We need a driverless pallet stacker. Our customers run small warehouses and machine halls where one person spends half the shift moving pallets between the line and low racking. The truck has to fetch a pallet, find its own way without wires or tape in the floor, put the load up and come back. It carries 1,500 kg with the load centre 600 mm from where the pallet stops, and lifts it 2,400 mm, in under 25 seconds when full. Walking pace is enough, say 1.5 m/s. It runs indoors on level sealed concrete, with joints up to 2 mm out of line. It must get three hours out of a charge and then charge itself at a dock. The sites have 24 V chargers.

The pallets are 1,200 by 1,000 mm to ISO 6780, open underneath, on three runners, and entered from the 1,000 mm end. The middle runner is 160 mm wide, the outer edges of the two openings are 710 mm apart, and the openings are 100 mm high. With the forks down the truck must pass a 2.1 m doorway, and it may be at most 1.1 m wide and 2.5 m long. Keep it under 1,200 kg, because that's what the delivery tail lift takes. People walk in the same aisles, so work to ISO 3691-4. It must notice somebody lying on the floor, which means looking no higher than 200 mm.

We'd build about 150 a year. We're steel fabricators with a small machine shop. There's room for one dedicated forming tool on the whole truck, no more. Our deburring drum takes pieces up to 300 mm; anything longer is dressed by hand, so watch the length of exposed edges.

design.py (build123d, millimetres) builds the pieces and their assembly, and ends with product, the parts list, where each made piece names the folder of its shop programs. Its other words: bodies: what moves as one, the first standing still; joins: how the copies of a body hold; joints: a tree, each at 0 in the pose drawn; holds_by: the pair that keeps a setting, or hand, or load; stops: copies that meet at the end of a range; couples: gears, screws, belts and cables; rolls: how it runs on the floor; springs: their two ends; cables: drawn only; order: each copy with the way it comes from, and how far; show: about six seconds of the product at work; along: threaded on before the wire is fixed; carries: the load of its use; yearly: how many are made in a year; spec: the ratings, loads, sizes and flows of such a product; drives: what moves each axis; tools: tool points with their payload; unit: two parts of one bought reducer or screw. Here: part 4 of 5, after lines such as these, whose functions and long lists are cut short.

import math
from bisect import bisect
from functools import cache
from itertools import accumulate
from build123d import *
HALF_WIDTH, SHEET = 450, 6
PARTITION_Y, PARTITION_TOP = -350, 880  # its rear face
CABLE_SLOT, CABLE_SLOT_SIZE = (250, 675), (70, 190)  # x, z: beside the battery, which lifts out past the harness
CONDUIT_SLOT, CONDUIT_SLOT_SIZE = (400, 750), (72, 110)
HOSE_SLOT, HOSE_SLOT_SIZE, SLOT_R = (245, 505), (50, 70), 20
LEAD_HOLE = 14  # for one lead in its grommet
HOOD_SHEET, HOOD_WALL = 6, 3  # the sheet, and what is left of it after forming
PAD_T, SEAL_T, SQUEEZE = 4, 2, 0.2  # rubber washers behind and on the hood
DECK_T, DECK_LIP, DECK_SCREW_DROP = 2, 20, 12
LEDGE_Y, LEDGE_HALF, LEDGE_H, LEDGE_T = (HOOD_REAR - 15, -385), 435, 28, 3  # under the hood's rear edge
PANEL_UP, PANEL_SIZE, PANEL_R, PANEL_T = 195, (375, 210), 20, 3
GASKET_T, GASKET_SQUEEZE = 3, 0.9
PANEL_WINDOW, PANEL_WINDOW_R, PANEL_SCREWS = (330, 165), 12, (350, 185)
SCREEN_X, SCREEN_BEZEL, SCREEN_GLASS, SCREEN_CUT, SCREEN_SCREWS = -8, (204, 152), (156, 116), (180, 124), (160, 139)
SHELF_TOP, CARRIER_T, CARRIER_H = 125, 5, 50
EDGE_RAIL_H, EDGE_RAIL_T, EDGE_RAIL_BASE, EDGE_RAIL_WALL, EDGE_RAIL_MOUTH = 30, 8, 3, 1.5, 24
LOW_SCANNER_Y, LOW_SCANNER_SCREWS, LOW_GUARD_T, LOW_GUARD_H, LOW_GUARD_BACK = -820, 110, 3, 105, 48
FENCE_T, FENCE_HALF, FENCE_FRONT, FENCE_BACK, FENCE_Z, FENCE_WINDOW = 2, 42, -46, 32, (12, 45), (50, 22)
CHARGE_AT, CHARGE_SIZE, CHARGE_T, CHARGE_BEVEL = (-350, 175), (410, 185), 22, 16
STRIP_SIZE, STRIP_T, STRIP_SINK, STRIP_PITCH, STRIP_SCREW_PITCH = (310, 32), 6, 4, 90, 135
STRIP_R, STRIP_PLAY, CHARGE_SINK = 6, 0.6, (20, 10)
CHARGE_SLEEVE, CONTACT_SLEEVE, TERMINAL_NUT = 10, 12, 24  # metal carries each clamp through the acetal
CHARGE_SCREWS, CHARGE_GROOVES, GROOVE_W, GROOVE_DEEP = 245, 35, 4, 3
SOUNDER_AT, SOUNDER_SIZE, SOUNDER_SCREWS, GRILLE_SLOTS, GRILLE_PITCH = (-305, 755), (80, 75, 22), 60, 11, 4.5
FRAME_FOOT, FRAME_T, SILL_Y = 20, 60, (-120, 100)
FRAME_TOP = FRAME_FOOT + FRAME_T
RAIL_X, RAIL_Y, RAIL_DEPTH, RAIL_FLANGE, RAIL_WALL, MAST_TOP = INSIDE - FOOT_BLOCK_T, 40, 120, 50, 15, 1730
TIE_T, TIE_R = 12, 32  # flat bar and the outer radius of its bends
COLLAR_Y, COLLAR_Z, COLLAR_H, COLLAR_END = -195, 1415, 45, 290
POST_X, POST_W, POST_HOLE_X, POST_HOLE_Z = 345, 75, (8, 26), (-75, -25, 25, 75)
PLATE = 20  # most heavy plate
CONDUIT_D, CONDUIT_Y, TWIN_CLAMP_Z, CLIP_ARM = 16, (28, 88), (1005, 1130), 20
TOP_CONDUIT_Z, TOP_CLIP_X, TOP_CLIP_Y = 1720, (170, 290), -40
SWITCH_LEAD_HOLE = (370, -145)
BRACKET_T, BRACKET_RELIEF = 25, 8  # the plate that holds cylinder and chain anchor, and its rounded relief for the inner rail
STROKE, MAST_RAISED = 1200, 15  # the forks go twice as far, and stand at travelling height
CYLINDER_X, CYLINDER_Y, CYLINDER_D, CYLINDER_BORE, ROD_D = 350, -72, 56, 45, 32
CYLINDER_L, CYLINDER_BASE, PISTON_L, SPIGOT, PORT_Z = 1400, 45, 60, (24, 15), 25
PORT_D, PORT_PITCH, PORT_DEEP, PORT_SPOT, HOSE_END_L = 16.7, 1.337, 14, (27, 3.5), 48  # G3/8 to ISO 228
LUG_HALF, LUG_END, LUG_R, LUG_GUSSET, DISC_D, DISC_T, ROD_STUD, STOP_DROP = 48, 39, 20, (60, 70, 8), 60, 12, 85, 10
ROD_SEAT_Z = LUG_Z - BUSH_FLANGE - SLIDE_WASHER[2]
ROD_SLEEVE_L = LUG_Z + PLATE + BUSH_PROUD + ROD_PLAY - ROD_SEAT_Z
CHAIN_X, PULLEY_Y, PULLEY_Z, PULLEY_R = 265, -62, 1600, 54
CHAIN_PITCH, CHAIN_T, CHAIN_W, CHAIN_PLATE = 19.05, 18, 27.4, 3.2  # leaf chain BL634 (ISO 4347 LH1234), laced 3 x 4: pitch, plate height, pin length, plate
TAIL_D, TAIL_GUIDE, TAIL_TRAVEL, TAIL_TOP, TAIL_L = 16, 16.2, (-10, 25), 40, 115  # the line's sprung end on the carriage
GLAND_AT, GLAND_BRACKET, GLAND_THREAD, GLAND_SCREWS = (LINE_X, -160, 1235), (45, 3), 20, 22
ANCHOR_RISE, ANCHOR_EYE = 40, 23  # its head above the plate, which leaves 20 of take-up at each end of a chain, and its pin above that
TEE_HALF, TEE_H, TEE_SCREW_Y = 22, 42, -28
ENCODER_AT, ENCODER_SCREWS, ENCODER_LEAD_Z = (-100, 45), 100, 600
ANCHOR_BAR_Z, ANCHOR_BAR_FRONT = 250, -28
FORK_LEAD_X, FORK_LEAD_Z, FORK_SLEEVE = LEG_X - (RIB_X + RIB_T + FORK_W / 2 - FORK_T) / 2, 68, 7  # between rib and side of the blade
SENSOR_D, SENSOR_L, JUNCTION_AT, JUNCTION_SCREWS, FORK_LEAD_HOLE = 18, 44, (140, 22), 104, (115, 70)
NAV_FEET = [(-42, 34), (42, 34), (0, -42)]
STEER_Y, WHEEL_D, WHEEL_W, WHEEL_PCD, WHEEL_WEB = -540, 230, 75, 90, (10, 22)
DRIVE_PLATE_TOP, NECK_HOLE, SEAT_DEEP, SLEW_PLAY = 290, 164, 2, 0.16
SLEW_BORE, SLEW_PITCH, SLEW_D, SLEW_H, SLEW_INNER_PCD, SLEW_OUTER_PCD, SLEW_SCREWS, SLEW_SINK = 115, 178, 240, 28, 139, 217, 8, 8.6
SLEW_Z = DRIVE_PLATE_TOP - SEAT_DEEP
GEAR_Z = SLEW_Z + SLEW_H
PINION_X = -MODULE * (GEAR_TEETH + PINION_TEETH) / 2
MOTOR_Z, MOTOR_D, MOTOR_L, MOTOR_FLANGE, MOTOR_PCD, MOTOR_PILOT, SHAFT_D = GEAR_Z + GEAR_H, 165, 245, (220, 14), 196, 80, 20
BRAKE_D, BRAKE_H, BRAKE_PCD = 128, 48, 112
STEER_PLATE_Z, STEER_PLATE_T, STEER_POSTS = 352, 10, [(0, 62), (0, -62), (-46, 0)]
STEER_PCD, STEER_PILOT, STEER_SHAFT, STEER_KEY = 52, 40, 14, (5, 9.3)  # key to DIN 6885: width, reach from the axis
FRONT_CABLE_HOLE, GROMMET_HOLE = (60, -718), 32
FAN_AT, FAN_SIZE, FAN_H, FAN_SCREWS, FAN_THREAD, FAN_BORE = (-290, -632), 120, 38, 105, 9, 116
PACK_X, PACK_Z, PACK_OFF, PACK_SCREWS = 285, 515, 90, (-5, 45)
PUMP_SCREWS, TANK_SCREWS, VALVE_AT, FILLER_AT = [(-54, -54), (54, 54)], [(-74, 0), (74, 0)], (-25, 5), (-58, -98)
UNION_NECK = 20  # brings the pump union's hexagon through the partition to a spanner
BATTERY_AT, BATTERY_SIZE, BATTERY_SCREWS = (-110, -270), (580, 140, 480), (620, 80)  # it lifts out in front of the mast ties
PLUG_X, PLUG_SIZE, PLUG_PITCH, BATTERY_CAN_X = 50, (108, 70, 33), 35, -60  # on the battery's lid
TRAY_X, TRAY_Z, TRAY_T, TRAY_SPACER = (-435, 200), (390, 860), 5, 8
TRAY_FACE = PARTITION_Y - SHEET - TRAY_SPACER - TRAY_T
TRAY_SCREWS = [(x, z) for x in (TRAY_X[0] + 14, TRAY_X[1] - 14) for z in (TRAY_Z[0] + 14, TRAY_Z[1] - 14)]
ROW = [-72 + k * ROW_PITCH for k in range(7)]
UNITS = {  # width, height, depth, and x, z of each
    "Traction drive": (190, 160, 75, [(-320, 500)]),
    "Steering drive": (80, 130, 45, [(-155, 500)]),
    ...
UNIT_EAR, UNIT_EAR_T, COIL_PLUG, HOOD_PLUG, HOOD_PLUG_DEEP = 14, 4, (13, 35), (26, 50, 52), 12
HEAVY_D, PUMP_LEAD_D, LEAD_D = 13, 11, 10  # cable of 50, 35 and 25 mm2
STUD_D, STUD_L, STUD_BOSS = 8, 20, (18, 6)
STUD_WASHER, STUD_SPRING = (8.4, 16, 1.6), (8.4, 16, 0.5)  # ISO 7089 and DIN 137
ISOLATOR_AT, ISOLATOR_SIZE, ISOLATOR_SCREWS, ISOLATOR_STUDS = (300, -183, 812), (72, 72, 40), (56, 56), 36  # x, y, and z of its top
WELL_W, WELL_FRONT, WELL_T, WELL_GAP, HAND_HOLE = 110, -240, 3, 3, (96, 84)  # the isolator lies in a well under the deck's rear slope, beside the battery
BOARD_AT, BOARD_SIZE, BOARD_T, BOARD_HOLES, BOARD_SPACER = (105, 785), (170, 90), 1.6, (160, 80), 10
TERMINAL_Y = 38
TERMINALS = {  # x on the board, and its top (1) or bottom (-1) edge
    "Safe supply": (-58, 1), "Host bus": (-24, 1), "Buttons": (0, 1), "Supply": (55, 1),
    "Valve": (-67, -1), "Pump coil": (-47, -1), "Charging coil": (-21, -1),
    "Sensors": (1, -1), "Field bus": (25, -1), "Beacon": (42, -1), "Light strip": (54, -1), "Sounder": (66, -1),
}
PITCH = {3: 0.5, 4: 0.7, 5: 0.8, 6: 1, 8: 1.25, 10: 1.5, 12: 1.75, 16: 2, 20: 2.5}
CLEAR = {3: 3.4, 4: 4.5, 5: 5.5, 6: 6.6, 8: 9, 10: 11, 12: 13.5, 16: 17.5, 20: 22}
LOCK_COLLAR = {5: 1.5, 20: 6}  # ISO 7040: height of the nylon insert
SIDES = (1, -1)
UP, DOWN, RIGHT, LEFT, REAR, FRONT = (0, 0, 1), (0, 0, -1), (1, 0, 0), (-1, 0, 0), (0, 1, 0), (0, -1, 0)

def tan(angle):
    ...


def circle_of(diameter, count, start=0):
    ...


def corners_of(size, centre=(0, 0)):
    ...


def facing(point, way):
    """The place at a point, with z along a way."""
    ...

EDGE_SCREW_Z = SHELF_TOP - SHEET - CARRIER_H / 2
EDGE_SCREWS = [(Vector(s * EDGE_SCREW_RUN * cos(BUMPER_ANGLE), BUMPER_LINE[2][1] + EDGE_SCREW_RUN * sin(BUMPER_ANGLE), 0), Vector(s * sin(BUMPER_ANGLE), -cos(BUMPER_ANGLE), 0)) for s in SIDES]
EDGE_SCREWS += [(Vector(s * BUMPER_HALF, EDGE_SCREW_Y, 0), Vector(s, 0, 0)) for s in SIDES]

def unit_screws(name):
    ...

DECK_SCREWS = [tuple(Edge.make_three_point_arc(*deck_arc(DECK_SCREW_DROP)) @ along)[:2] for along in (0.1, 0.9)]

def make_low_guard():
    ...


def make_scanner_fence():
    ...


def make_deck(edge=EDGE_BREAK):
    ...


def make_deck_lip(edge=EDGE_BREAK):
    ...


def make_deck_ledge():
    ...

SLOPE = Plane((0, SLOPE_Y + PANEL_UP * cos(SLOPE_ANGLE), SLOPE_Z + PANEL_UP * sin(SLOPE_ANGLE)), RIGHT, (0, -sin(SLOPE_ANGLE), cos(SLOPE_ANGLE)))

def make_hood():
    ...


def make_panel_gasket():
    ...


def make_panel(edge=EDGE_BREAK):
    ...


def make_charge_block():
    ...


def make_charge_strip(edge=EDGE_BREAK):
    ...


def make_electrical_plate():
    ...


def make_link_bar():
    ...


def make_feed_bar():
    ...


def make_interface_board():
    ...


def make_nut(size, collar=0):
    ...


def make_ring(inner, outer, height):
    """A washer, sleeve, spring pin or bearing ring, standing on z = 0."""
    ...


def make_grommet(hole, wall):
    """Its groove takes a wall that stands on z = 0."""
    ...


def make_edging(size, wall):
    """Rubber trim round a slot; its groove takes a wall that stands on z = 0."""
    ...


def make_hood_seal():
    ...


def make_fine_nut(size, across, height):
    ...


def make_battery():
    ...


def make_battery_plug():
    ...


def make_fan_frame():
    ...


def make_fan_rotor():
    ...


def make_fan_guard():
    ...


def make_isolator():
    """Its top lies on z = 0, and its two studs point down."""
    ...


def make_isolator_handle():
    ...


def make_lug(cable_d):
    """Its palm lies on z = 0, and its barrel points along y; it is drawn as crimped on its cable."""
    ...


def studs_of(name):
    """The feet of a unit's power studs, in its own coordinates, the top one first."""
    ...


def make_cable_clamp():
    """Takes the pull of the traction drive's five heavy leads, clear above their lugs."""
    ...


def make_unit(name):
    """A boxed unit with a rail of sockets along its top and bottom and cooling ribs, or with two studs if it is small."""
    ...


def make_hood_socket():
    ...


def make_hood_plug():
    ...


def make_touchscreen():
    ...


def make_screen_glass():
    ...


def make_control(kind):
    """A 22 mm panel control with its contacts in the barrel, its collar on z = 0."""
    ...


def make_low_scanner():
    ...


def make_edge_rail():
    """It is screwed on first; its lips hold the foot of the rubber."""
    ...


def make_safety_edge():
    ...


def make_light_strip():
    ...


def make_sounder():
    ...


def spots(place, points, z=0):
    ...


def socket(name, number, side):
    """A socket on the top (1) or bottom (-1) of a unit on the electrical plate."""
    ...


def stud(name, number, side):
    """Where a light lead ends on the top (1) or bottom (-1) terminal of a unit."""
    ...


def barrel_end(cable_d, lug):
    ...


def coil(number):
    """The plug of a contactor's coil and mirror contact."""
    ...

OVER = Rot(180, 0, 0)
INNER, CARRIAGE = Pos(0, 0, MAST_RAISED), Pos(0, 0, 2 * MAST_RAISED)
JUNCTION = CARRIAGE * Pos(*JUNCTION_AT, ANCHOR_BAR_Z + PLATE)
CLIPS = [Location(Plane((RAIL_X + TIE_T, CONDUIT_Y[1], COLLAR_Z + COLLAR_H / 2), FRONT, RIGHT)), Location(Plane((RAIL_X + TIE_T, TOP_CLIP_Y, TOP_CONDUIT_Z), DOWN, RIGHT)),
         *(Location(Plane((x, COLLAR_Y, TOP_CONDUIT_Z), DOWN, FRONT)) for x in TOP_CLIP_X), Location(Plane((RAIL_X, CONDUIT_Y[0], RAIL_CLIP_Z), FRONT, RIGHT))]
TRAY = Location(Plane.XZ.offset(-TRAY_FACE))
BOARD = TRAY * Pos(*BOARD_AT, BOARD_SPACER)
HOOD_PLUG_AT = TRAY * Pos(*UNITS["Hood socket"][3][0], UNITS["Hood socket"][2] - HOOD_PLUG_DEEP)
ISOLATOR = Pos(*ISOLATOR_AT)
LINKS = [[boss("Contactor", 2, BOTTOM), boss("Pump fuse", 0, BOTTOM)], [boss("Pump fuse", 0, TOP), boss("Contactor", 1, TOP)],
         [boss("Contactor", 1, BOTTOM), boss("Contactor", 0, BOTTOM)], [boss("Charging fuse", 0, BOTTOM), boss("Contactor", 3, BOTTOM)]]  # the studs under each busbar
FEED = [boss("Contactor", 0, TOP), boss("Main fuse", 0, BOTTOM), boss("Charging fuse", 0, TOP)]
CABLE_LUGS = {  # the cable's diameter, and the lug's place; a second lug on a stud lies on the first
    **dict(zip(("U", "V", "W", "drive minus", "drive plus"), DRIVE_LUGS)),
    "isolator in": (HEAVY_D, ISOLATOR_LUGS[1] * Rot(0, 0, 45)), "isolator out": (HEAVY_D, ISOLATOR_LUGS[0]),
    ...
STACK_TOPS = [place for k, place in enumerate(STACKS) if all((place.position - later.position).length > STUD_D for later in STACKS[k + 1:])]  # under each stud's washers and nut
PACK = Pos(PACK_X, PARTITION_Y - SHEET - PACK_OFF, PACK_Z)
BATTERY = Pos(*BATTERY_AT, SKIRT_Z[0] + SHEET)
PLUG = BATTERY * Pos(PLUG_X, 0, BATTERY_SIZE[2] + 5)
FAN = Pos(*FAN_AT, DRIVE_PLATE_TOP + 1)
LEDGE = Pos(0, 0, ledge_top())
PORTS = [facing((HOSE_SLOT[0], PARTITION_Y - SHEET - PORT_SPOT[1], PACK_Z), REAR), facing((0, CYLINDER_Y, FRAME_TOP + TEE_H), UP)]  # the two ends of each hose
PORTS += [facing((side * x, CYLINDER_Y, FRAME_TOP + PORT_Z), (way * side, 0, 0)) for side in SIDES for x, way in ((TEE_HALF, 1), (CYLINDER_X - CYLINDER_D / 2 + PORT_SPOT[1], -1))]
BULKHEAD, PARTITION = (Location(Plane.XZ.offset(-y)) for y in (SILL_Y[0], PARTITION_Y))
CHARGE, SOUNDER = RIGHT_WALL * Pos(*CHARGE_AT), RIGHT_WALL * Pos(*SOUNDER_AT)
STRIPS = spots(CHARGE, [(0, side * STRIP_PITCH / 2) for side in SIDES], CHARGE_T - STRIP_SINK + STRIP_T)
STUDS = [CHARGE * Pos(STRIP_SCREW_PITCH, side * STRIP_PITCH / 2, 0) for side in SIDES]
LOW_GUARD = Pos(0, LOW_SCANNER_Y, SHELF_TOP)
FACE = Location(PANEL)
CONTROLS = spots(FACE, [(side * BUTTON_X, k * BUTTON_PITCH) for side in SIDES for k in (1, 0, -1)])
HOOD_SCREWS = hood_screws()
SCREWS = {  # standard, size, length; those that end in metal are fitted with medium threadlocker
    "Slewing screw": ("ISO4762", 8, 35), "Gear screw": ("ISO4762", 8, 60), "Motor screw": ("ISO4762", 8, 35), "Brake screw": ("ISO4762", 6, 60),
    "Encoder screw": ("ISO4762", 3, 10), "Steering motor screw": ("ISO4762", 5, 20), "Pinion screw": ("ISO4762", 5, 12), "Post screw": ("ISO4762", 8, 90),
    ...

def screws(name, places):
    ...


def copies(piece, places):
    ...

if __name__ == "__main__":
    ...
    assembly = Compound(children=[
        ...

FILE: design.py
        *copies(make_grommet(GROMMET_HOLE, SHEET), [PARTITION * Pos(HOSE_SLOT[0], PACK_Z), facing((ENCODER_AT[0], SILL_Y[0] - SHEET, ENCODER_LEAD_Z), REAR)]),  # Wall grommet
        *copies(make_grommet(GROMMET_HOLE, PLATE), [Pos(*FRONT_CABLE_HOLE, DRIVE_PLATE_TOP) * OVER, CARRIAGE * Pos(*FORK_LEAD_HOLE, ANCHOR_BAR_Z + PLATE) * OVER]),  # Plate grommet
        SOUNDER * OVER * make_grommet(LEAD_HOLE, SHEET),  # Sounder grommet-1
        Pos(*SWITCH_LEAD_HOLE, COLLAR_Z - BRACKET_T) * make_grommet(PLATE, BRACKET_T),  # Bracket grommet-1
        PARTITION * Pos(*CABLE_SLOT) * make_edging(CABLE_SLOT_SIZE, SHEET),  # Partition edging-1
        BULKHEAD * Pos(*CONDUIT_SLOT, SHEET) * OVER * make_edging(CONDUIT_SLOT_SIZE, SHEET),  # Conduit edging-1
        BULKHEAD * Pos(*HOSE_SLOT, SHEET) * OVER * make_edging(HOSE_SLOT_SIZE, SHEET),  # Hose edging-1
        FAN * Pos(0, 0, -1) * make_fan_guard(),  # Fan guard-1
        FAN * make_fan_frame(),  # Fan frame-1
        FAN * make_fan_rotor(),  # Fan rotor-1
        *screws("Fan screw", spots(FAN, corners_of((FAN_SCREWS, FAN_SCREWS)), FAN_H)),  # Fan screw
        BATTERY * make_battery(),  # Battery-1
        PLUG * make_battery_plug(),  # Battery plug-1
        *screws("Battery screw", spots(BATTERY, corners_of(BATTERY_SCREWS), 5)),  # Battery screw
        ISOLATOR * make_isolator(),  # Isolator-1
        ISOLATOR * make_isolator_handle(),  # Isolator handle-1
        *screws("Isolator screw", spots(ISOLATOR, corners_of(ISOLATOR_SCREWS), WELL_T)),  # Isolator screw
        TRAY * Pos(0, 0, -TRAY_T) * Rot(-90, 0, 0) * make_electrical_plate(),  # Electrical plate-1
        *copies(make_ring(CLEAR[6], 14, TRAY_SPACER), spots(TRAY, TRAY_SCREWS, -TRAY_T - TRAY_SPACER)),  # Plate spacer
        *screws("Plate screw", spots(TRAY, TRAY_SCREWS)),  # Plate screw
        *copies(make_unit("Traction drive"), spots(TRAY, UNITS["Traction drive"][3])),  # Traction drive
        *copies(make_unit("Steering drive"), spots(TRAY, UNITS["Steering drive"][3])),  # Steering drive
        *copies(make_unit("Contactor"), spots(TRAY, UNITS["Contactor"][3])),  # Contactor
        *copies(make_unit("Main fuse"), spots(TRAY, UNITS["Main fuse"][3])),  # Main fuse
        *copies(make_unit("Charging fuse"), spots(TRAY, UNITS["Charging fuse"][3])),  # Charging fuse
        *copies(make_unit("Pump fuse"), spots(TRAY, UNITS["Pump fuse"][3])),  # Pump fuse
        *copies(make_unit("Logic fuse"), spots(TRAY, UNITS["Logic fuse"][3])),  # Logic fuse
        *copies(make_unit("Steering fuse"), spots(TRAY, UNITS["Steering fuse"][3])),  # Steering fuse
        *copies(make_unit("Minus post"), spots(TRAY, UNITS["Minus post"][3])),  # Minus post
        *copies(make_unit("Precharge unit"), spots(TRAY, UNITS["Precharge unit"][3])),  # Precharge unit
        *copies(make_link_bar(), [studs[0] for studs in LINKS]),  # Link bar
        FEED[0] * make_feed_bar(),  # Feed bar-1
        *copies(make_lug(HEAVY_D), [place for diameter, place in CABLE_LUGS.values() if diameter == HEAVY_D]),  # Heavy lug
        *copies(make_lug(PUMP_LEAD_D), [place for diameter, place in CABLE_LUGS.values() if diameter == PUMP_LEAD_D]),  # Medium lug
        *copies(make_lug(LEAD_D), [place for diameter, place in CABLE_LUGS.values() if diameter == LEAD_D]),  # Light lug
        *copies(make_ring(*STUD_WASHER), STACK_TOPS),  # Terminal washer
        *copies(make_ring(*STUD_SPRING), [place * Pos(0, 0, STUD_WASHER[2]) for place in STACK_TOPS]),  # Terminal spring washer
        *copies(make_nut(STUD_D), [place * Pos(0, 0, STUD_WASHER[2] + STUD_SPRING[2]) for place in STACK_TOPS]),  # Terminal nut
        *copies(make_cable_clamp(), spots(TRAY, UNITS["Cable clamp"][3])),  # Cable clamp
        *copies(make_unit("Computer"), spots(TRAY, UNITS["Computer"][3])),  # Computer
        *copies(make_unit("Safety controller"), spots(TRAY, UNITS["Safety controller"][3])),  # Safety controller
        *copies(make_unit("Converter"), spots(TRAY, UNITS["Converter"][3])),  # Converter
        *copies(make_unit("Radio"), spots(TRAY, UNITS["Radio"][3])),  # Radio
        *copies(make_hood_socket(), spots(TRAY, UNITS["Hood socket"][3])),  # Hood socket
        HOOD_PLUG_AT * make_hood_plug(),  # Hood plug-1
        *screws("Unit screw", spots(TRAY, [place for name in UNITS for place in unit_screws(name)], UNIT_EAR_T)),  # Unit screw
        BOARD * make_interface_board(),  # Interface board-1
        *copies(make_ring(3.2, 6, BOARD_SPACER), spots(BOARD, corners_of(BOARD_HOLES), -BOARD_SPACER)),  # Board spacer
        *screws("Board screw", spots(BOARD, corners_of(BOARD_HOLES), BOARD_T)),  # Board screw

        CHARGE * make_charge_block(),  # Charging block-1
        *copies(make_charge_strip(), STRIPS),  # Charging strip
        *screws("Strip screw", [place * Pos(x, 0, 0) for place in STRIPS for x in (0, -STRIP_SCREW_PITCH)]),  # Strip screw
        *screws("Strip stud", [place * Pos(STRIP_SCREW_PITCH, 0, 0) for place in STRIPS]),  # Strip stud
        *copies(make_ring(8.4, CONTACT_SLEEVE - 0.1, CHARGE_T - STRIP_SINK), STUDS),  # Contact sleeve
        *copies(make_ring(*STUD_WASHER), [place * OVER for place in STUDS]),  # Stud washer
        *copies(make_fine_nut(8, 13, TERMINAL_NUT), [place * OVER * Pos(0, 0, STUD_WASHER[2]) for place in STUDS]),  # Stud nut
        *copies(make_ring(CLEAR[6], CHARGE_SLEEVE - 0.1, CHARGE_T - CHARGE_SINK[1]), spots(CHARGE, circle_of(CHARGE_SCREWS, 2))),  # Charge sleeve
        *copies(make_ring(6.4, 12, 1.6), spots(CHARGE, circle_of(CHARGE_SCREWS, 2), CHARGE_T - CHARGE_SINK[1])),  # Charge washer
        *screws("Charge screw", spots(CHARGE, circle_of(CHARGE_SCREWS, 2), CHARGE_T - CHARGE_SINK[1] + 1.6)),  # Charge screw
        SOUNDER * make_sounder(),  # Sounder-1
        *screws("Sounder screw", spots(SOUNDER, circle_of(SOUNDER_SCREWS, 2, 90), 14)),  # Sounder screw
        Pos(0, 0, EDGE_SCREW_Z) * make_safety_edge(),  # Safety edge-1
        Pos(0, 0, EDGE_SCREW_Z) * make_edge_rail(),  # Edge rail-1
        *screws("Edge screw", [facing(point + out * EDGE_RAIL_BASE + Vector(0, 0, EDGE_SCREW_Z), out) for point, out in EDGE_SCREWS]),  # Edge screw
        Pos(0, 0, SHELF_TOP) * make_light_strip(),  # Light strip-1
        LOW_GUARD * make_low_guard(),  # Scanner guard-1
        LOW_GUARD * Pos(0, 0, LOW_GUARD_T) * make_scanner_fence(),  # Scanner fence-1
        LOW_GUARD * Pos(0, 0, LOW_GUARD_T + FENCE_T) * make_low_scanner(),  # Obstacle scanner-1
        *screws("Low scanner screw", spots(LOW_GUARD, circle_of(LOW_SCANNER_SCREWS, 2), LOW_GUARD_T + FENCE_T + 4)),  # Low scanner screw

        make_hood(),  # Hood-1
        *copies(make_ring(5, 9, PAD_T), [facing(tab, out) for _, out, tab in HOOD_SCREWS]),  # Hood pad
        *copies(make_ring(5, 10, SEAL_T), [facing(skin - out * SQUEEZE, out) for skin, out, _ in HOOD_SCREWS]),  # Hood washer
        *screws("Hood screw", [facing(skin + out * (SEAL_T - SQUEEZE), out) for skin, out, _ in HOOD_SCREWS]),  # Hood screw
        Location(SLOPE.offset(-GASKET_SQUEEZE)) * make_panel_gasket(),  # Panel gasket-1
        FACE * make_panel(),  # Panel-1
        *screws("Panel screw", spots(FACE, corners_of(PANEL_SCREWS))),  # Panel screw
        *copies(make_ring(5, 10, SEAL_T), spots(Location(SLOPE), corners_of(PANEL_SCREWS), SQUEEZE - HOOD_WALL - SEAL_T)),  # Panel washer
        *copies(make_nut(5, LOCK_COLLAR[5]), [spot * OVER for spot in spots(Location(SLOPE), corners_of(PANEL_SCREWS), SQUEEZE - HOOD_WALL - SEAL_T)]),  # Panel nut
        FACE * Pos(SCREEN_X, 0, 0) * make_touchscreen(),  # Touchscreen-1
        FACE * Pos(0, 0, 5) * make_screen_glass(),  # Screen glass-1
        *screws("Screen screw", [spot * OVER for spot in spots(FACE, corners_of(SCREEN_SCREWS, (SCREEN_X, 0)), -PANEL_T)]),  # Screen screw
        CONTROLS[0] * make_control("stop"),  # Stop button-1
        CONTROLS[1] * make_control("button"),  # Red button-1
        CONTROLS[2] * make_control("button"),  # Green button-1
        CONTROLS[3] * make_control("button"),  # White button-1
        CONTROLS[4] * make_control("selector"),  # Mode selector-1
        CONTROLS[5] * make_control("key"),  # Key switch-1
        *copies(make_fine_nut(22, 25, 5), [place * Pos(0, 0, -PANEL_T) * OVER for place in CONTROLS]),  # Ring nut
        make_deck(),  # Deck-1
        LEDGE * make_deck_ledge(),  # Deck ledge-1
        LEDGE * Pos(0, LEDGE_Y[0], 0) * make_hood_seal(),  # Hood seal-1
        *copies(make_deck_lip(), [Pos(x, 0, 0) for x in (HALF_WIDTH, -HALF_WIDTH - DECK_T)]),  # Deck lip
        *screws("Deck screw", [facing((side * (HALF_WIDTH + DECK_T), y, z), (side, 0, 0)) for side in SIDES for y, z in DECK_SCREWS]),  # Deck screw
    ])


# Product

S235, S355, C45 = "mild steel S235", "structural steel S355", "steel C45"
PAINT, ZINC, BLACK, STEEL = "#2b2e30 paint", "zinc steel", "black plastic", "ground steel"
PIECES, COUNT = {}, {}


def made(name, count, material=S235, finish=PAINT, **more):
    PIECES[name], COUNT[name] = {"folder": name.lower().replace(" ", "_"), "material": material, "finish": finish, **more}, count


def bought(name, count, sold_as, material=None, finish=None, grams=None, **more):
    given = {"bought": sold_as, "material": material, "finish": finish, "grams": grams, **more}
    PIECES[name], COUNT[name] = {key: value for key, value in given.items() if value is not None}, count


def thread(size, start, way, length, male=False, pitch=None):
    return {"male": male, "d": size, "pitch": pitch or PITCH[size], "from": list(start), "to": list(Vector(start) + Vector(way) * length)}


def stud_threads(name):
    return [thread(STUD_D, (x, y, z + STUD_BOSS[1]), UP, STUD_L, True) for x, y, z in studs_of(name)] or None


def every(*names):
    return [f"{name}-{k + 1}" for name in names for k in range(COUNT[name])]


def some(numbers, *names):
    return [f"{name}-{k}" for name in names for k in numbers]


for name, count in {"Skid": 2, "Foot block": 2, "Left wall": 1, "Right wall": 1, "Side guard": 1, "Wall tie": 2, "Bulkhead": 1, "Battery floor": 1, "Partition": 1, "Drive plate": 1, "Castor bracket": 2,
                    "Skirt": 1, "Bumper shelf": 1, "Bumper carrier": 1, "Nose tab": 2, "Ear tab": 2, "Middle tie": 1, "Collar": 2, "Post": 2, "Top tie": 1, "Tip plate": 2, "Tip band": 2,
                    "Guard hoop": 1, "Gland bracket": 1, "Scanner plate": 1, "Scanner guard": 1, "Deck": 1, "Deck lip": 2, "Deck ledge": 1,
                    "Scanner fence": 1, "Sensor tab": 2, "Keeper": 3, "Mast pin": 2, "Isolator well": 1}.items():
    made(name, count)
for name, count in {"Sill": 1, "Leg": 2, "Right rail": 1, "Left rail": 1, "Cylinder bracket": 2, "Inner rail": 2, "Foot bar": 1, "Head plate": 2, "Head bar": 1, "Rod lug": 2,
                    "Back plate": 1, "Cheek": 2, "Anchor bar": 1, "Fork blade": 2, "Fork rib": 4, "Lug gusset": 4}.items():
    made(name, count, S355)
made("Thrust disc", 4, S355, ZINC)
made("Lug bush", 2, S355, ZINC)
made("Rocker", 4, S355, ZINC)
made("Rocker pivot", 2, "alloy steel 42CrMo4", "blackened steel")
made("Tail spring", 1, "spring steel", ZINC)
made("Roller stub", 8, S355, "steel")
made("Pulley axle", 2, S355, "steel")
made("Load axle", 4, "alloy steel 42CrMo4", "blackened steel")
made("Chain pulley", 2, C45, "blackened steel")
made("Chain anchor", 4, "alloy steel 42CrMo4", "blackened steel")
made("Ring gear", 1, C45, "blackened steel")
made("Pinion", 1, "alloy steel 42CrMo4", "blackened steel")
made("Steering plate", 1, S235, ZINC)
made("Steering post", 3, "free-cutting steel 11SMnPb30", ZINC)
made("Side pad", 8, "acetal (POM)", "white plastic")
made("Line pulley", 1, "acetal (POM)", BLACK)
made("Electrical plate", 1, "aluminium 5052-H32", "aluminium")
made("Interface board", 1, "FR4", "green")
made("Charging block", 1, "acetal (POM)", "#2fa85a plastic")
made("Charging strip", 2, "copper", "copper")
made("Link bar", len(LINKS), "copper", "tin")
made("Feed bar", 1, "copper", "tin")
made("Hood", 1, "ABS", "#f2c200 paint")
made("Panel", 1, "aluminium 5052-H32", "black paint")
made("Panel gasket", 1, "foam", "black rubber")

for name, count in {"Slewing screw": 8, "Gear screw": 8, "Motor screw": 4, "Brake screw": 3, "Encoder screw": 2, "Steering motor screw": 4, "Pinion screw": 1, "Post screw": 3, "Castor bolt": 8,
                    "Cylinder bolt": 2, "Tee screw": 1, "Pack bolt": 2, "Pump screw": 2, "Tank screw": 2, "Battery screw": 4, "Plate screw": 4, "Unit screw": sum(len(unit_screws(name)) for name in UNITS), "Board screw": 4, "Height encoder screw": 2, "Junction screw": 2,
                    "Switch screw": 4, "Clamp screw": 2, "Clip screw": len(CLIPS), "Gland screw": 2, "Scanner plate screw": 2, "Levelling screw": 3, "Low scanner screw": 2, "Edge screw": 4, "Strip screw": 4,
                    "Strip stud": 2, "Charge screw": 2, "Sounder screw": 2, "Screen screw": 4, "Panel screw": 4, "Hood screw": 4, "Deck screw": 4, "Fan screw": 4, "Stop screw": 2,
                    "Hoop screw": 2, "Mast pin screw": 2, "Isolator screw": 4}.items():
    bought(name, count, "{} M{}x{}".format(*SCREWS[name]), finish="brass" if name.startswith("Strip") else "blackened steel" if name.split()[0] in ("Panel", "Hood", "Deck", "Charge") else None)
for name, count, sold_as in (("Rod nut", 2, "ISO7040 M20"), ("Anchor nut", 4, "ISO4032 M16"), ("Anchor lock nut", 4, "ISO4032 M16"), ("Panel nut", 4, "ISO7040 M5")):
    bought(name, count, sold_as)
bought("Stud nut", 2, "brass coupling nut DIN 6334 M8 x 24", "brass", "brass", 20, threads=[thread(8, (0, 0, 0), UP, TERMINAL_NUT)])
bought("Stud washer", 2, "ISO7089 M8", finish="brass")
bought("Contact sleeve", 2, "copper spacer sleeve 8.4 x 12 x 18", "copper", "copper", 9)
bought("Beacon nut", 1, "gland lock nut M12 x 1.5", "brass", "nickel", 3, threads=[thread(12, (0, 0, 0), UP, 5, pitch=1.5)])
bought("Wire eye", 1, "eye bolt M6, 75 kg, steel C15E, zinc-plated", "steel", ZINC, 45, threads=[thread(6, (0, 0, 0), DOWN, 13, True)])
bought("Wheel nut", 5, "flange nut DIN 6923 M12, class 10", "steel", "yellow zinc steel", 20, threads=[thread(12, (0, 0, 0), UP, 12)])
bought("Axle pin", 8, "spring pin ISO 8752 4 x 36", "spring steel", "blackened steel", 2)
bought("Pivot pin", 2, "spring pin ISO 8752 6 x 50", "spring steel", "blackened steel", 7)
bought("Rod sleeve", 2, "spacer sleeve 20.5 x 30 x 33", "steel", ZINC, 98)
bought("Slide washer", 2, "PTFE-lined composite thrust washer 32 x 54 x 1.5", "steel", "grey paint", 17)
bought("Line tail", 1, "brass hose end with ferrule and long bulkhead tube M16 x 1.5", "brass", "brass", 210, threads=[thread(TAIL_D, (0, 0, -TAIL_L), UP, 20, True, 1.5)])
bought("Tail nut", 1, "self-locking thin nut M16 x 1.5", "steel", ZINC, 19, threads=[thread(TAIL_D, (0, 0, 0), UP, 8, pitch=1.5)])
bought("Tail washer", 1, "ISO7089 M16")
bought("Tail sleeve", 1, "spacer sleeve 16.5 x 20 x 45", "steel", ZINC, 35)
bought("Load shim", 8, "shim ring DIN 988 20 x 28 x 1", "steel", "steel", 2)
bought("Pad shim", 8, "shim ring DIN 988 20 x 28 x 0.5", "steel", "steel", 1.2)
bought("Pinion washer", 1, "large washer 5.5 x 20 x 1.5", "steel", ZINC, 3)
bought("Roller circlip", 8, "shaft circlip DIN 471 40 x 1.75, groove 37.5 x 1.85", "spring steel", "blackened steel", 6, flexible=True)
bought("Pulley circlip", 2, "shaft circlip DIN 471 30 x 1.5, groove 28.6 x 1.6", "spring steel", "blackened steel", 3, flexible=True)
bought("Chain end", 4, "inner end link of leaf chain BL634, four plates in two packs, 75 kN", "steel", "blackened steel", 62)
bought("Anchor pin", 4, "hardened anchor pin for leaf chain BL634, 8 x 32, grooved", "steel", "blackened steel", 15)
bought("Anchor clip", 4, "retaining washer DIN 6799 6", "spring steel", "blackened steel", 0.3, flexible=True)
bought("Line pulley screw", 1, "shoulder screw ISO 7379 12 x 25, M10", "steel", "blackened steel", 50, threads=[thread(10, (0, 0, 0), DOWN, 16, True)])
bought("Nose grommet", 1, "rubber grommet for a 25 mm hole in 6 mm plate", "rubber EPDM", "black rubber", 3)
bought("Guard grommet", 1, "rubber grommet for a 25 mm hole in 3 mm plate", "rubber EPDM", "black rubber", 2)
bought("Edge sleeve", 1, "rubber sleeve 5.2 x 8 x 8", "rubber EPDM", "black rubber", 0.3)
bought("Wall grommet", 2, "rubber grommet for a 32 mm hole in 6 mm plate", "rubber EPDM", "black rubber", 4)
bought("Plate grommet", 2, "rubber grommet for a 32 mm hole in 20 mm plate", "rubber EPDM", "black rubber", 9)
bought("Sounder grommet", 1, "rubber grommet for a 14 mm hole in 6 mm plate", "rubber EPDM", "black rubber", 1)
bought("Bracket grommet", 1, "rubber grommet for a 20 mm hole in 25 mm plate", "rubber EPDM", "black rubber", 6)
bought("Lead sleeve", 2, "rubber sleeve 4.2 x 7 x 25", "rubber EPDM", "black rubber", 1)
for name, grams in (("Partition edging", 23), ("Conduit edging", 16), ("Hose edging", 10)):
    bought(name, 1, "rubber edge trim for 5 to 6 mm plate, cut to length", "rubber EPDM", "black rubber", grams)
bought("Hood seal", 1, "self-adhesive foam strip 10 x 4", "foam", "black rubber", 4)
bought("Charge sleeve", 2, "compression limiter 6.6 x 10 x 12", "steel", ZINC, 4)
bought("Charge washer", 2, "ISO7089 M6", finish="blackened steel")
bought("Plate spacer", 4, "spacer sleeve 6.6 x 14 x 8", "aluminium", "aluminium", 3)
bought("Board spacer", 4, "spacer sleeve 3.2 x 6 x 10", "brass", "brass", 2)
bought("Hood pad", 4, "rubber washer EPDM 5 x 9 x 4", "rubber EPDM", "black rubber", 0.5)
bought("Hood washer", 4, "rubber washer EPDM 5 x 10 x 2", "rubber EPDM", "black rubber", 0.2)
bought("Panel washer", 4, "rubber washer EPDM 5 x 10 x 2", "rubber EPDM", "black rubber", 0.2)
bought("Levelling spring", 3, "polyurethane spring tube 32 x 6.6, 70 Shore A, 43 long", "TPU", "#b0203a plastic", 38)
bought("Twin clamp", 2, "twin conduit clamp 2 x 16 mm", "PP", BLACK, 20)
bought("Conduit clip", len(CLIPS), "cushioned P-clip 16 mm", "steel", "dark grey paint", 9)
bought("Gland", 1, "brass cable gland M20 x 1.5 with ferrule", "brass", "brass", 110, threads=[thread(GLAND_THREAD, (0, 0, 0), DOWN, 14, True, 1.5)])
bought("Gland nut", 1, "gland lock nut M20 x 1.5", "brass", "brass", 10, threads=[thread(GLAND_THREAD, (0, 0, 0), UP, 6, pitch=1.5)])
bought("Load bearing inner ring", 8, "BEARING 6204")
bought("Load bearing outer ring", 8, "BEARING 6204")
for name, grams in (("Pulley bearing inner ring", 70), ("Pulley bearing outer ring", 130)):
    bought(name, 4, "sealed ball bearing 6206-2RS 30 x 62 x 16, static 11.2 kN", "bearing steel", STEEL, grams)
for name, grams in (("Roller inner ring", 200), ("Roller", 720)):
    bought(name, 8, "mast guide roller bearing 40 x 89.5 x 25.4, sealed, static 60 kN", "bearing steel", STEEL, grams)
sold_as = "polyurethane load roller 85 x 70 with seats for two 6204 bearings, 650 kg"
bought("Load hub", 4, sold_as, "steel", "steel", 650)
bought("Load tread", 4, sold_as, "polyurethane", "#c87a46 plastic", 240)
sold_as = "spring-loaded swivel castor, top plate 135 x 110, 125 x 37 polyurethane, 350 kg, 10 mm of travel, preload set to 1 kN"
bought("Castor plate", 2, sold_as, "steel", ZINC, 450)
bought("Castor fork", 2, sold_as, "steel", ZINC, 1300)
bought("Castor wheel", 2, sold_as, "polyurethane", "#c87a46 plastic", 900)
sold_as = "polyurethane drive wheel 230 x 75, five holes on 90, 1,100 kg"
bought("Wheel centre", 1, sold_as, "cast iron", "black paint", 4200)
bought("Wheel tread", 1, sold_as, "polyurethane", "#d9962a plastic", 1200)
sold_as = "sealed crossed roller slewing bearing 115 x 240 x 28, static 135 kN"
bought("Slewing outer ring", 1, sold_as, "bearing steel", STEEL, 3970)
bought("Slewing inner ring", 1, sold_as, "bearing steel", STEEL, 2830)
sold_as = "helical and bevel drive wheel gearbox 22:1, 450 N m, oil filled, on taper roller bearings with lip seals"
bought("Gearbox case", 1, sold_as, "cast iron", "black paint", 17000, threads=[thread(8, (x, y, SLEW_Z), DOWN, 20) for x, y in circle_of(SLEW_INNER_PCD, SLEW_SCREWS)])

bought("Gearbox input", 1, sold_as, "steel", STEEL, 400)
bought("Gearbox layshaft", 1, sold_as, "steel", STEEL, 2400)
bought("Gearbox output", 1, sold_as, "steel", STEEL, 4400, threads=[thread(12, (x, y, WHEEL_WEB[0] + 2), DOWN, 18, True) for x, y in circle_of(WHEEL_PCD, 5)])
sold_as = "AC traction motor 24 V 2.5 kW, 120 A, 3,350 rpm, 7.1 N m, on ball bearings"
bought("Motor stator", 1, sold_as, "aluminium", "black paint", 17000, threads=[thread(6, (x, y, MOTOR_L), DOWN, 16) for x, y in circle_of(BRAKE_PCD, 3, 90)])
bought("Motor rotor", 1, sold_as, "steel", "steel", 9000)
sold_as = "spring-applied brake 16 N m, 24 V 30 W, with varistor, bore 20, 128 x 48"
bought("Brake body", 1, sold_as, "steel", ZINC, 2350, threads=[thread(3, (x, y, BRAKE_H), DOWN, 10) for x, y in circle_of(64, 2)])
bought("Brake disc", 1, sold_as, "aluminium", "dark grey", 255)
bought("Motor encoder", 1, "hollow-shaft safety encoder, PL d, 1,024 lines, two outputs", "aluminium", BLACK, 120)
sold_as = "servo motor 24 V 200 W, 3,000 rpm, 0.64 N m, with 40:1 planetary reducer and multi-turn absolute safety encoder with two outputs"
bought("Steering motor", 1, sold_as, "aluminium", "black paint", 2600, threads=[thread(5, (x, y, 0), UP, 12) for x, y in circle_of(STEER_PCD, 4, 45)])
bought("Steering shaft", 1, sold_as, "steel", STEEL, 120, threads=[thread(5, (0, 0, GEAR_Z + 1 - STEER_PLATE_Z - STEER_PLATE_T), UP, 14)])
sold_as = "single-acting hydraulic lift cylinder 45/32 x 1200, 180 bar, vented, with rod seal, wiper and burst valve"
bought("Cylinder barrel", 2, sold_as, "steel", PAINT, 10500, threads=[thread(PORT_D, (PORT_SPOT[1] - CYLINDER_D / 2, 0, PORT_Z), RIGHT, PORT_DEEP, pitch=PORT_PITCH)])
bought("Cylinder rod", 2, sold_as, "steel", "chrome", 9700, threads=[thread(20, (0, 0, ROD_SEAT_Z + ROD_SLEEVE_L - FRAME_TOP), UP, ROD_STUD - DISC_T - ROD_SLEEVE_L, True)])
bought("Tee", 1, "hydraulic tee block 3 x G3/8, 250 bar", "steel", ZINC, 600, threads=[thread(PORT_D, (0, 0, TEE_H), DOWN, PORT_DEEP, pitch=PORT_PITCH),
       *(thread(PORT_D, (side * TEE_HALF, 0, PORT_Z), (-side, 0, 0), PORT_DEEP, pitch=PORT_PITCH) for side in SIDES)])
for name, count, union, grams in (("Hose end", 5, "stud union", 110), ("Pump hose end", 1, "long stud union", 160)):
    bought(name, count, f"hydraulic hose end DN8 with swivel nut and G3/8 {union}, 350 bar", "steel", ZINC, grams, threads=[thread(PORT_D, (0, 0, 0), DOWN, 12, True, PORT_PITCH)])
sold_as = "hydraulic power pack 24 V 3 kW, 12 l/min, relief set to 140 bar, 8 l tank with breather, check valve and proportional lowering valve with hand release"
bought("Pump manifold", 1, sold_as, "aluminium", "aluminium", 4600, threads=[thread(10, (x, PACK_OFF, 0), FRONT, 18) for x in PACK_SCREWS]
       + [thread(8, (x, y, 35), DOWN, 16) for x, y in PUMP_SCREWS] + [thread(19, (VALVE_AT[0], -65, VALVE_AT[1]), REAR, 28, pitch=1.6)]
       + [thread(PORT_D, (HOSE_SLOT[0] - PACK_X, PACK_OFF - PORT_SPOT[1], 0), FRONT, PORT_DEEP, pitch=PORT_PITCH)])
bought("Pump motor", 1, sold_as, "steel", "black paint", 12000)
bought("Oil tank", 1, sold_as, "HDPE", "white plastic", 6400, threads=[thread(22, (*FILLER_AT, -35), DOWN, 12, pitch=1.5), *(thread(6, (x, y, -35), DOWN, 14) for x, y in TANK_SCREWS)])
bought("Filler cap", 1, sold_as, "PP", "red plastic", 15, threads=[thread(22, (0, 0, 0), DOWN, 10, True, 1.5)])
bought("Lowering valve", 1, sold_as, "steel", BLACK, 350, threads=[thread(19, (0, 0, 0), DOWN, 24, True, 1.6)])
bought("Battery", 1, "lithium iron phosphate battery 24 V 200 Ah, 250 A, 400 A for 30 s, in a steel case, with protection board, thermistors and CAN", "steel", "#27415f paint", 68000)
bought("Battery plug", 1, "keyed two-pole battery plug 350 A", "PC", "red plastic", 400)
sold_as = "battery isolator switch 48 V, 300 A, 500 A for 60 s, breaks under load, with two M8 studs and a red handle for a padlock"
bought("Isolator", 1, sold_as, "PA6", BLACK, 300, threads=[*(thread(5, (x, y, 0), DOWN, 12) for x, y in corners_of(ISOLATOR_SCREWS)),
       *(thread(STUD_D, (side * ISOLATOR_STUDS / 2, 0, -ISOLATOR_SIZE[2] - STUD_BOSS[1]), DOWN, STUD_L, True) for side in SIDES)])
bought("Isolator handle", 1, sold_as, "PA6", "red plastic", 35)
bought("Precharge unit", 1, "precharge unit 24 V: 10 A fuse, relay with 1 W coil and 3.3 ohm 100 W resistor in series", "aluminium", "aluminium", 120)
for name, diameter, section, grams in (("Heavy lug", HEAVY_D, 50, 45), ("Medium lug", PUMP_LEAD_D, 35, 30), ("Light lug", LEAD_D, 25, 16)):
    bought(name, sum(size == diameter for size, _ in CABLE_LUGS.values()), f"crimp lug DIN 46235, {section} mm2, for M8, tinned", "copper", "tin", grams)
STUD_FITTINGS = {"Terminal washer": "ISO7089 M8", "Terminal spring washer": "DIN137 M8", "Terminal nut": "ISO4032 M8"}
for name, sold_as in STUD_FITTINGS.items():
    bought(name, len(STACK_TOPS), sold_as)
sold_as = "axial fan 120 x 120 x 38, 24 V 7 W, 185 m3/h"
bought("Fan frame", 1, sold_as, "PBT", BLACK, 180)
bought("Fan rotor", 1, sold_as, "PBT", "dark grey plastic", 124)
bought("Fan guard", 1, "finger guard for a 120 mm fan", "steel", ZINC, 50)
bought("Traction drive", 1, "AC traction motor controller 24 V 350 A peak, CAN, two-channel safe torque off", "aluminium", "black paint", 2800, threads=stud_threads("Traction drive"))
bought("Steering drive", 1, "servo drive 24 V 40 A peak, CAN, two-channel safe torque off", "aluminium", "black paint", 450)
bought("Contactor", 4, "DC contactor 250 A, 400 A peak, with mirror contact, coil 24 V 8 W with varistor", "PA6", BLACK, 650, threads=stud_threads("Contactor"))
for name, amps, grams in (("Main fuse", 250, 180), ("Pump fuse", 175, 180), ("Charging fuse", 125, 180), ("Steering fuse", 30, 40), ("Logic fuse", 15, 40)):
    bought(name, 1, f"fuse holder with {amps} A fuse", "PA6", "#b83a20 plastic", grams, threads=stud_threads(name))
bought("Minus post", 1, "insulated busbar with two M8 studs, 400 A", "PA6", BLACK, 130, threads=stud_threads("Minus post"))
bought("Cable clamp", 1, "five-way cable clamp for 10 and 13 mm cable", "PA6", BLACK, 150)
for name, grams in (("Hood socket", 70), ("Hood plug", 90)):
    bought(name, 1, "keyed and latched connector, 16 poles of 5 A and Ethernet", "PA6", "dark grey plastic", grams)
bought("Computer", 1, "fanless navigation and vehicle computer 24 V 25 W", "aluminium", "aluminium", 1400)
bought("Safety controller", 1, "two-channel safety controller PL e, 24 V 8 W, with speed and angle monitor and six tested two-pole outputs of 2 A", "PC", "yellow plastic", 700)
bought("Converter", 1, "isolated DC converter 24 V to 24 V, 200 W, with enable input and three two-pole outlets", "aluminium", "aluminium", 350)
bought("Radio", 1, "Wi-Fi client with Ethernet switch 24 V 5 W", "aluminium", "#2a5fa8 paint", 200)
bought("Height encoder", 1, "draw-wire encoder 3 m, CAN, 24 V", "aluminium", "#2a5fa8 paint", 700)
bought("Junction box", 1, "sensor junction box, three M12 ports", "PA6", BLACK, 160)
bought("Photo sensor", 3, "photoelectric sensor M18 x 1, 24 V", "brass", BLACK, 45, threads=[thread(SENSOR_D, (0, 0, 0), DOWN, 40, True, 1)])
bought("Sensor nut", 3, "sensor lock nut M18 x 1", "brass", "nickel", 8, threads=[thread(SENSOR_D, (0, 0, 0), UP, 4, pitch=1)])
bought("Mast switch", 1, "inductive safety switch, two channels, block type, 15 mm, 24 V", "PBT", BLACK, 180, threads=[thread(5, (x, 0, z), REAR, 12) for x in POST_HOLE_X for z in POST_HOLE_Z[2:]])
sold_as = "360 degree navigation laser scanner, 106 x 106 x 114, Ethernet, 24 V 10 W"
bought("Navigation scanner base", 1, sold_as, "aluminium", "#16282e paint", 500, threads=[thread(6, (x, y, 0), UP, 14) for x, y in NAV_FEET])
bought("Navigation scanner head", 1, sold_as, "PC", "#1565b8 plastic", 300)
bought("Beacon", 1, "amber LED beacon 56 mm, 24 V 2 W, hollow M12 x 1.5 stud", "PC", "#ff9a3c plastic", 90, threads=[thread(12, (0, 0, 0), UP, 14, True, 1.5)])
bought("Obstacle scanner", 1, "safety laser scanner 270 degrees, 5 m, 24 V 4 W", "aluminium", BLACK, 300)
bought("Safety edge", 1, "rubber safety sensing edge 24 x 55 with clip foot, two channels", "rubber EPDM", "black rubber", 1150)
bought("Edge rail", 1, "aluminium mounting rail 30 x 8 for a sensing edge, bent to shape", "aluminium", "aluminium", 410)
bought("Light strip", 1, "self-adhesive LED light strip 14 x 8, 24 V 8 W", "PVC", "white plastic", 160)
bought("Sounder", 1, "voice sounder 24 V 5 W", "ABS", "#222426 plastic", 140)
sold_as = "7 inch touch panel 24 V 8 W"
bought("Touchscreen", 1, sold_as, "ABS", "#1c1d20 plastic", 650, threads=[thread(3, (x, y, 0), UP, 6.5) for x, y in corners_of(SCREEN_SCREWS)])
bought("Screen glass", 1, sold_as, "glass", "#7c8178 plastic", 70)
for name, sold_as, finish in (("Stop button", "emergency stop button 22 mm, 40 mm mushroom, twist release, two break contacts, 3 A", "red plastic"), ("Red button", "push button 22 mm, red, 3 A", "red plastic"),
                              ("Green button", "push button 22 mm, green, 3 A", "#0c7a4e plastic"), ("White button", "push button 22 mm, white, 3 A", "white plastic"),
                              ("Mode selector", "selector switch 22 mm, two positions, 3 A", BLACK), ("Key switch", "key switch 22 mm with key, 3 A", "chrome")):
    bought(name, 1, sold_as, "PA6", finish, 45, threads=[thread(22, (0, 0, 0), DOWN, 16, True, 1.5)])
bought("Ring nut", 6, "ring nut M22 x 1.5", "brass", "nickel", 6, threads=[thread(22, (0, 0, 0), UP, 5, pitch=1.5)])


def joined(how, *pairs):
    """Joins copies by number: several of one piece to the single copy, or the like-numbered copy, of the other."""
    out = []
    for a, b in pairs:
        first, second = ([name] if name not in COUNT else every(name) for name in (a, b))
        out += [[copy, second[k * len(second) // len(first)], how] for k, copy in enumerate(first)]
    return out


def put(what, way=UP, travel=300):
    names = [what] if isinstance(what, str) else what
    return {"put": [copy for name in names for copy in (every(name) if name in COUNT else [name])], "from": list(way), "travel": travel}


def both(name, travel=100, outward=1):
    """The right-hand copies from the right, then the left-hand ones from the left."""
    names = every(name) if isinstance(name, str) else name
    return [put(names[:len(names) // 2], (outward, 0, 0), travel), put(names[len(names) // 2:], (-outward, 0, 0), travel)]


def group(name, *steps):
    return {"group": name, "steps": list(steps)}


def hinge(name, on, at, axis, **more):
    return {"name": name, "type": "hinge", "on": on, "moves": name, "at": list(at), "axis": list(axis), **more}


def cable(diameter, finish, *corners, bend=3.3):
    """A cable through corners, bent at so many diameters; a corner on another body than the chassis starts with the body's name."""
    bodies = [c[0] if isinstance(c[0], str) else "chassis" for c in corners]
    points = [Vector(*tuple(c)[-3:]) for c in corners]
    runs = [b - a for a, b in zip(points, points[1:])]
    through = [(bodies[0], points[0], runs[0])]
    room = [run.length * (0.9 if run is runs[0] or run is runs[-1] else 0.49) for run in runs]
    for body, point, before, after, *limits in zip(bodies[1:], points[1:], runs, runs[1:], room, room[1:]):
        reach = min(max(bend * diameter * tan(before.get_angle(after) / 2), 4), *limits)
        through += [(body, point - before.normalized() * reach, before), (body, point + after.normalized() * reach, after)]
    through.append((bodies[-1], points[-1], runs[-1]))
    return {"d": diameter, "finish": finish, "through": [[body, [round(v, 1) for v in point], [round(v, 3) for v in way.normalized()]] for body, point, way in through]}


def over_pulley(diameter, finish, x, radius, start, end, on="carriage"):
    """A chain or line from the outer mast over a pulley of the inner mast to the carriage."""
    z = PULLEY_Z + MAST_RAISED
    return {"d": diameter, "finish": finish, "through": [["chassis", [x, *start], UP], ["inner mast", [x, PULLEY_Y - radius, z], UP], ["inner mast", [x, PULLEY_Y, z + radius], REAR],
                                                         ["inner mast", [x, PULLEY_Y + radius, z], DOWN], [on, [x, PULLEY_Y + radius, end], DOWN]]}


def lead(diameter, finish, start, end, z, *between):
    """A lead that leaves its socket upright to height z, and comes upright from there to the other."""
    return cable(diameter, finish, start, (*start[:2], z), *between, (*end[:-1], between[-1][-1] if between else z), end)


def from_lug(name, run):
    """The end of a lug's barrel, and the point so far on along it."""
    diameter, lug = CABLE_LUGS[name]
    return [barrel_end(diameter, lug * Pos(0, along, 0)) for along in (0, run)]


def to_lug(name, run):
    return from_lug(name, run)[::-1]


def pad(name, shift=0):
    """A plug on the interface board."""
    x, side = TERMINALS[name]
    return BOARD_AT[0] + x + shift, TRAY_FACE - BOARD_SPACER - BOARD_T - 4, BOARD_AT[1] + side * TERMINAL_Y


def drop(name, z, shift=0):
    """From a plug on the interface board straight up or down to height z."""
    return pad(name, shift), (*pad(name, shift)[:2], z)


def to_slot(name, x, z, shift=0):
    """From a plug on the interface board down to height z, and along the plate to the slot at x."""
    return *drop(name, z, shift), (x, pad(name)[1], z)


def fork_lead(shift, *corners):
    """From the junction box down through the anchor bar to a sensor on the carriage."""
    x, y, z = FORK_LEAD_HOLE[0] + shift, FORK_LEAD_HOLE[1] - 4, JUNCTION_Z + 22
    start = [(x, JUNCTION_AT[1] + 25, z), (x, y, z), (x, y, JUNCTION_Z - 70)]
    return cable(4, DARK, *(("carriage", *corner) for corner in start + list(corners)))


def panel_lead(number, diameter, place, depth):
    """From the panel to the hood's plug, in a tied bundle whose loop lets the hood stand 600 away."""
    a, b = [(0, 0), *circle_of(11, 6)][number]
    loop = [(200 + a, -560 + b, 755 + b), (215 + a, -655 + b, 640), (215 + a, -655 + b, 450 + b), (155 + a, -600 + b, 450 + b), (150 + a, -520 + b, 740 + a)]
    x, y, z = (HOOD_PLUG_AT * Pos(a, b, HOOD_PLUG[2])).position
    return cable(diameter, GREY, behind(place, depth), behind(place, 75), *loop, (x, y - 40, z), (x, y, z))


def behind(place, depth):
    return tuple((place * Pos(0, 0, -depth)).position)


RED, DARK, ORANGE, GREY = "red rubber", "black rubber", "orange rubber", "grey rubber"
MINUS, PLUS = (tuple((PLUG * Pos(PLUG_SIZE[0] - 17, side * PLUG_PITCH / 2, PLUG_SIZE[2] / 2)).position) for side in SIDES)
BATTERY_CAN = tuple((BATTERY * Pos(BATTERY_CAN_X, 0, BATTERY_SIZE[2] + 18)).position)
CHARGE_PLUS, CHARGE_MINUS = (tuple((place * Pos(0, 0, -STUD_WASHER[2] - TERMINAL_NUT)).position) for place in STUDS)
HOSE_ENDS = [tuple((place * Pos(0, 0, HOSE_END_L + UNION_NECK * (k == 0))).position) for k, place in enumerate(PORTS)]
ANCHOR_TOP = ANCHOR_RISE + ANCHOR_EYE + CHAIN_PITCH
CLAMPED_X, CLIPPED_X, CLIPPED_Y = RAIL_X + 10, RAIL_X + TIE_T + 10, COLLAR_Y - 10
JUNCTION_Z = JUNCTION.position.Z
FORK_CABLE_Z = FORK_LEAD_Z + 2 * MAST_RAISED
PUMP_PLUS, PUMP_MINUS = (tuple((PACK * Pos(-side * 28, 0, 269)).position) for side in SIDES)
CONDUIT = [(238, -235, 690), (394, -235, 725), (394, -84, 725), (394, -84, 865), (426, CONDUIT_Y[1], 885), (CLAMPED_X, CONDUIT_Y[1], 1000), (CLAMPED_X, CONDUIT_Y[1], 1170),
           (CLIPPED_X, CONDUIT_Y[1], 1380), (CLIPPED_X, CONDUIT_Y[1], TOP_CONDUIT_Z), (CLIPPED_X, CLIPPED_Y - 4, TOP_CONDUIT_Z), (305, CLIPPED_Y, TOP_CONDUIT_Z), (150, CLIPPED_Y, TOP_CONDUIT_Z)]
ROLLERS = [f"guide roller {k + 1}" for k in range(8)]
LOAD_ROLLERS = [f"load roller {k + 1}" for k in range(4)]
INNER_STUBS, CARRIAGE_STUBS = range(1, 5), range(5, 9)
STUB_PARTS = ("Roller stub", "Roller inner ring", "Roller circlip", "Pad shim", "Side pad")
TAIL_PARTS = ("Line tail", "Tail sleeve", "Tail washer", "Tail nut")
NORMAL = tuple(SLOPE.z_dir)
INWARD = tuple(-SLOPE.z_dir)
CHAIN_PULL = 8000  # newtons in each chain, from the rated load and the carriage
SECOND_LUGS = ("drive return", "pump minus")
FIRST_LUGS = [name for name in CABLE_LUGS if name not in SECOND_LUGS and not name.startswith("isolator")]
ISOLATOR_STACKS = [k for k, place in enumerate(STACK_TOPS, 1) if place.position.Y > PARTITION_Y]
TRAY_STACKS = [k for k in range(1, len(STACK_TOPS) + 1) if k not in ISOLATOR_STACKS]


def lug_copies(*names):
    pieces = {HEAVY_D: "Heavy lug", PUMP_LEAD_D: "Medium lug", LEAD_D: "Light lug"}
    return [f"{piece}-{k}" for diameter, piece in pieces.items() for k, name in enumerate((name for name in CABLE_LUGS if CABLE_LUGS[name][0] == diameter), 1) if name in names]


def fit_rollers(numbers):
    steps = []
    for names in (["Roller stub"], ["Roller inner ring", "Roller"], ["Roller circlip"], ["Pad shim"], ["Side pad"]):
        steps += [put(some([k], *names), RIGHT if (k - 1) % 4 < 2 else LEFT, 60) for k in numbers]
    return steps


def fit_anchors(numbers):
    steps = []
    for k in numbers:
        steps += [group(f"anchor {k}", put(f"Chain anchor-{k}"), put(f"Anchor lock nut-{k}", DOWN, 80), put(f"Chain end-{k}", UP, 50), put(f"Anchor pin-{k}", LEFT, 50), put(f"Anchor clip-{k}", UP, 20)),
                  put(f"@anchor {k}", UP, 400)]
    return steps + [{"put": some(numbers, "Anchor nut"), "path": [[0, 0, -50], [0, -250, 0]]}]


def fit_bearings(kind, k, travel):
    return [put(some([2 * k - 1 + end], f"{kind} bearing inner ring", f"{kind} bearing outer ring"), way, 40) for end, way in enumerate(travel)]


# Supply and drivers
#   24 V, 200 Ah battery -> 350 A plug -> 300 A isolator -> 250 A main fuse -> two main contactors in series. Cables are 50 mm2 (270 A), links along the row 20 x 5 busbars.
#     Lifting while creeping draws 210 A; the traction peak, 350 A for 10 s. The isolator is turned by hand from outside, and leaves every fuse and stud under the hood dead.
#     Precharge: 3.3 ohm and a relay lie across the second contactor, and the relay's coil hangs on the first contactor's coil plug. The safety controller closes the first,
#     which charges the drives' 30 mF with 9 A at most, and the second 1 s later if the drives report under 2 V across it (200 A at most); if not, it drops the first again.
#     Behind the contactors: traction drive -> motor (120 A); 30 A fuse -> steering drive -> servo (13 A); 175 A fuse -> pump contactor -> pump motor (160 A, 35 mm2).
#     Ahead of them: 125 A fuse -> charging contactor -> strips (25 mm2), which are dead until the truck has docked. All return by the minus post; the frame carries no current.
#   24 V logic, 170 W: 15 A fuse -> isolated converter. Under it are its plus, its minus and the two-core enable lead from the key switch; on it, three two-pole outlets for
#     the safety controller with its scanner, the interface board, and the computer, whose ports feed radio, touch panel, navigation scanner and fan.
#   The fan draws air in by the slots of the side walls, over the partition and past the drives, and blows it out under the drive plate.
#   Safety controller, ISO 3691-4. In, on two channels each: stop button, obstacle scanner, sensing edge, mast switch, motor encoder, steering encoder.
#     It picks the scanner's field by speed and angle, and trips above 0.3 m/s when the forks lead or the mast is up.
#     Out, each two-pole, pulse-tested and in a cable of its own: the two main contactors (0.35 A), whose mirror contacts it reads back; safe torque off of each drive;
#     and the brake (1.25 A), broken on its DC side against a varistor. A sixth output feeds pump contactor and lowering valve through an isolated part of the board,
#     which has its own return to that output's minus pole; only optocouplers cross to it, so either pole alone stops pump and lowering.
#   Interface board: switches lowering valve (1 A), pump and charging contactor (0.35 A), beacon, light strip and sounder; reads buttons and fork sensors.
#     CAN joins it to computer, drives, battery and height encoder; Ethernet joins scanner, radio, touch panel and safety controller.
#   The hood comes away at one plug, the battery at its plug and its CAN lead; no other cable crosses over the battery.
#   Heavy leads and those of the fuses and the converter's input are single cores; every other cable holds its own return. Small ring terminals, the lugs at motors and strips, small plugs, boots and cable ties are left out
CABLES = [
    *(over_pulley(CHAIN_T, "blackened steel", side * CHAIN_X + row * (CHAIN_W - CHAIN_T) / 2, PULLEY_R, (PULLEY_Y - PULLEY_R, COLLAR_Z + ANCHOR_TOP), JUNCTION_Z + ANCHOR_TOP) for side in SIDES for row in SIDES),
    # hydraulic hoses DN8: pump to tee, tee to each cylinder
    cable(15, DARK, HOSE_ENDS[0], (HOSE_SLOT[0], CYLINDER_Y, PACK_Z), (0, CYLINDER_Y, 260), HOSE_ENDS[1], bend=5.7),
    *(cable(15, DARK, a, (a[0] + side * 30, *a[1:]), ((a[0] + b[0]) / 2, a[1], a[2] + 14), (b[0] - side * 30, *b[1:]), b, bend=9) for side, a, b in zip(SIDES, HOSE_ENDS[2::2], HOSE_ENDS[3::2])),
    # battery, isolator, main fuse and traction drive
    cable(HEAVY_D, RED, PLUS, (66, *PLUS[1:]), (118, PLUS[1], 615), (204, PLUS[1], 615), *to_lug("isolator in", 58)),
    cable(HEAVY_D, RED, *from_lug("isolator out", 48), (318, -283, 614), (230, -290, 614), (230, -402, 618), *to_lug("main fuse", 27)),
    cable(HEAVY_D, DARK, MINUS, (75, *MINUS[1:]), (140, MINUS[1], 632), (248, MINUS[1], 632), *to_lug("battery minus", 78)),
    cable(HEAVY_D, RED, *from_lug("main contactor", 93), *to_lug("drive plus", 96)),
    cable(HEAVY_D, DARK, *from_lug("drive return", 10), (10, -436, 686), *to_lug("drive minus", 114)),
    # pump
    cable(PUMP_LEAD_D, RED, *from_lug("pump plus", 42), (0, -462, 606), (185, -485, 606), (185, -485, 830), (*PUMP_PLUS[:2], 830), PUMP_PLUS),
    cable(PUMP_LEAD_D, DARK, PUMP_MINUS, (*PUMP_MINUS[:2], 850), (118, -425, 850), *to_lug("pump minus", 12)),
    # charging
    cable(LEAD_D, RED, CHARGE_PLUS, (365, *CHARGE_PLUS[1:]), (365, CHARGE_PLUS[1], 597), (256, -290, 597), (256, -386, 597), *to_lug("charging plus", 37)),
    cable(LEAD_D, DARK, CHARGE_MINUS, (345, *CHARGE_MINUS[1:]), (345, CHARGE_MINUS[1], 657), (240, -235, 657), (240, -401, 657), *to_lug("charging minus", 22)),
    # precharge, across the second main contactor
    cable(4, RED, socket("Precharge unit", 1, 1), (ROW[2], -385, 443), (ROW[2], -447, 443), stud("Contactor", 1, -1)),
    cable(4, RED, socket("Precharge unit", 0, 1), (-11.5, -395, 450), (-11.5, -400, 560), (ROW[1], -448, 560), stud("Pump fuse", 0, 1)),
    cable(4, GREY, socket("Precharge unit", 2, 1), (36, -385, 443), (77.5, -395, 443), (77.5, -378, 578), (*coil(0)[:2], 578), coil(0)),
    # the motor's leads hang in a loop that takes the steering's range
    *(cable(LEAD_D, ORANGE, *from_lug(phase, 150), (-315 + 12 * k, -655 + 8 * k, 700 + 12 * k), ("steering", x, STEER_Y - 98, 700 + 12 * k), ("steering", x, STEER_Y - 98, MOTOR_Z + MOTOR_L - 3))
      for k, (phase, x) in enumerate(zip("UVW", (-24, 0, 24)))),
    cable(5, RED, stud("Pump fuse", 0, 1), (-50, -452, 545), (-98, -450, 560), (-98, -418, 640), (-98, -410, 678), (-128, -406, 678), stud("Steering fuse", 0, 1)),
    cable(5, RED, stud("Steering fuse", 0, -1), socket("Steering drive", 2, 1)),
    lead(5, DARK, socket("Traction drive", 5, -1), socket("Steering drive", 0, -1), 365),
    *(cable(7, finish, socket("Steering drive", k, 1), (*socket("Steering drive", k, 1)[:2], 625), (PINION_X + 30 * k - 30, -452, 625), (PINION_X, -452, z), (PINION_X, STEER_Y + 40, z))
      for k, z, finish in ((0, STEER_PLATE_Z + STEER_PLATE_T + 165, ORANGE), (1, STEER_PLATE_Z + STEER_PLATE_T + 204, GREY))),
    # logic supply: the converter's plus, minus and enable, and its three outlets
    cable(6, RED, stud("Contactor", 0, 1), (ROW[3], -446, 560), (50, -406, 600), stud("Logic fuse", 0, -1)),
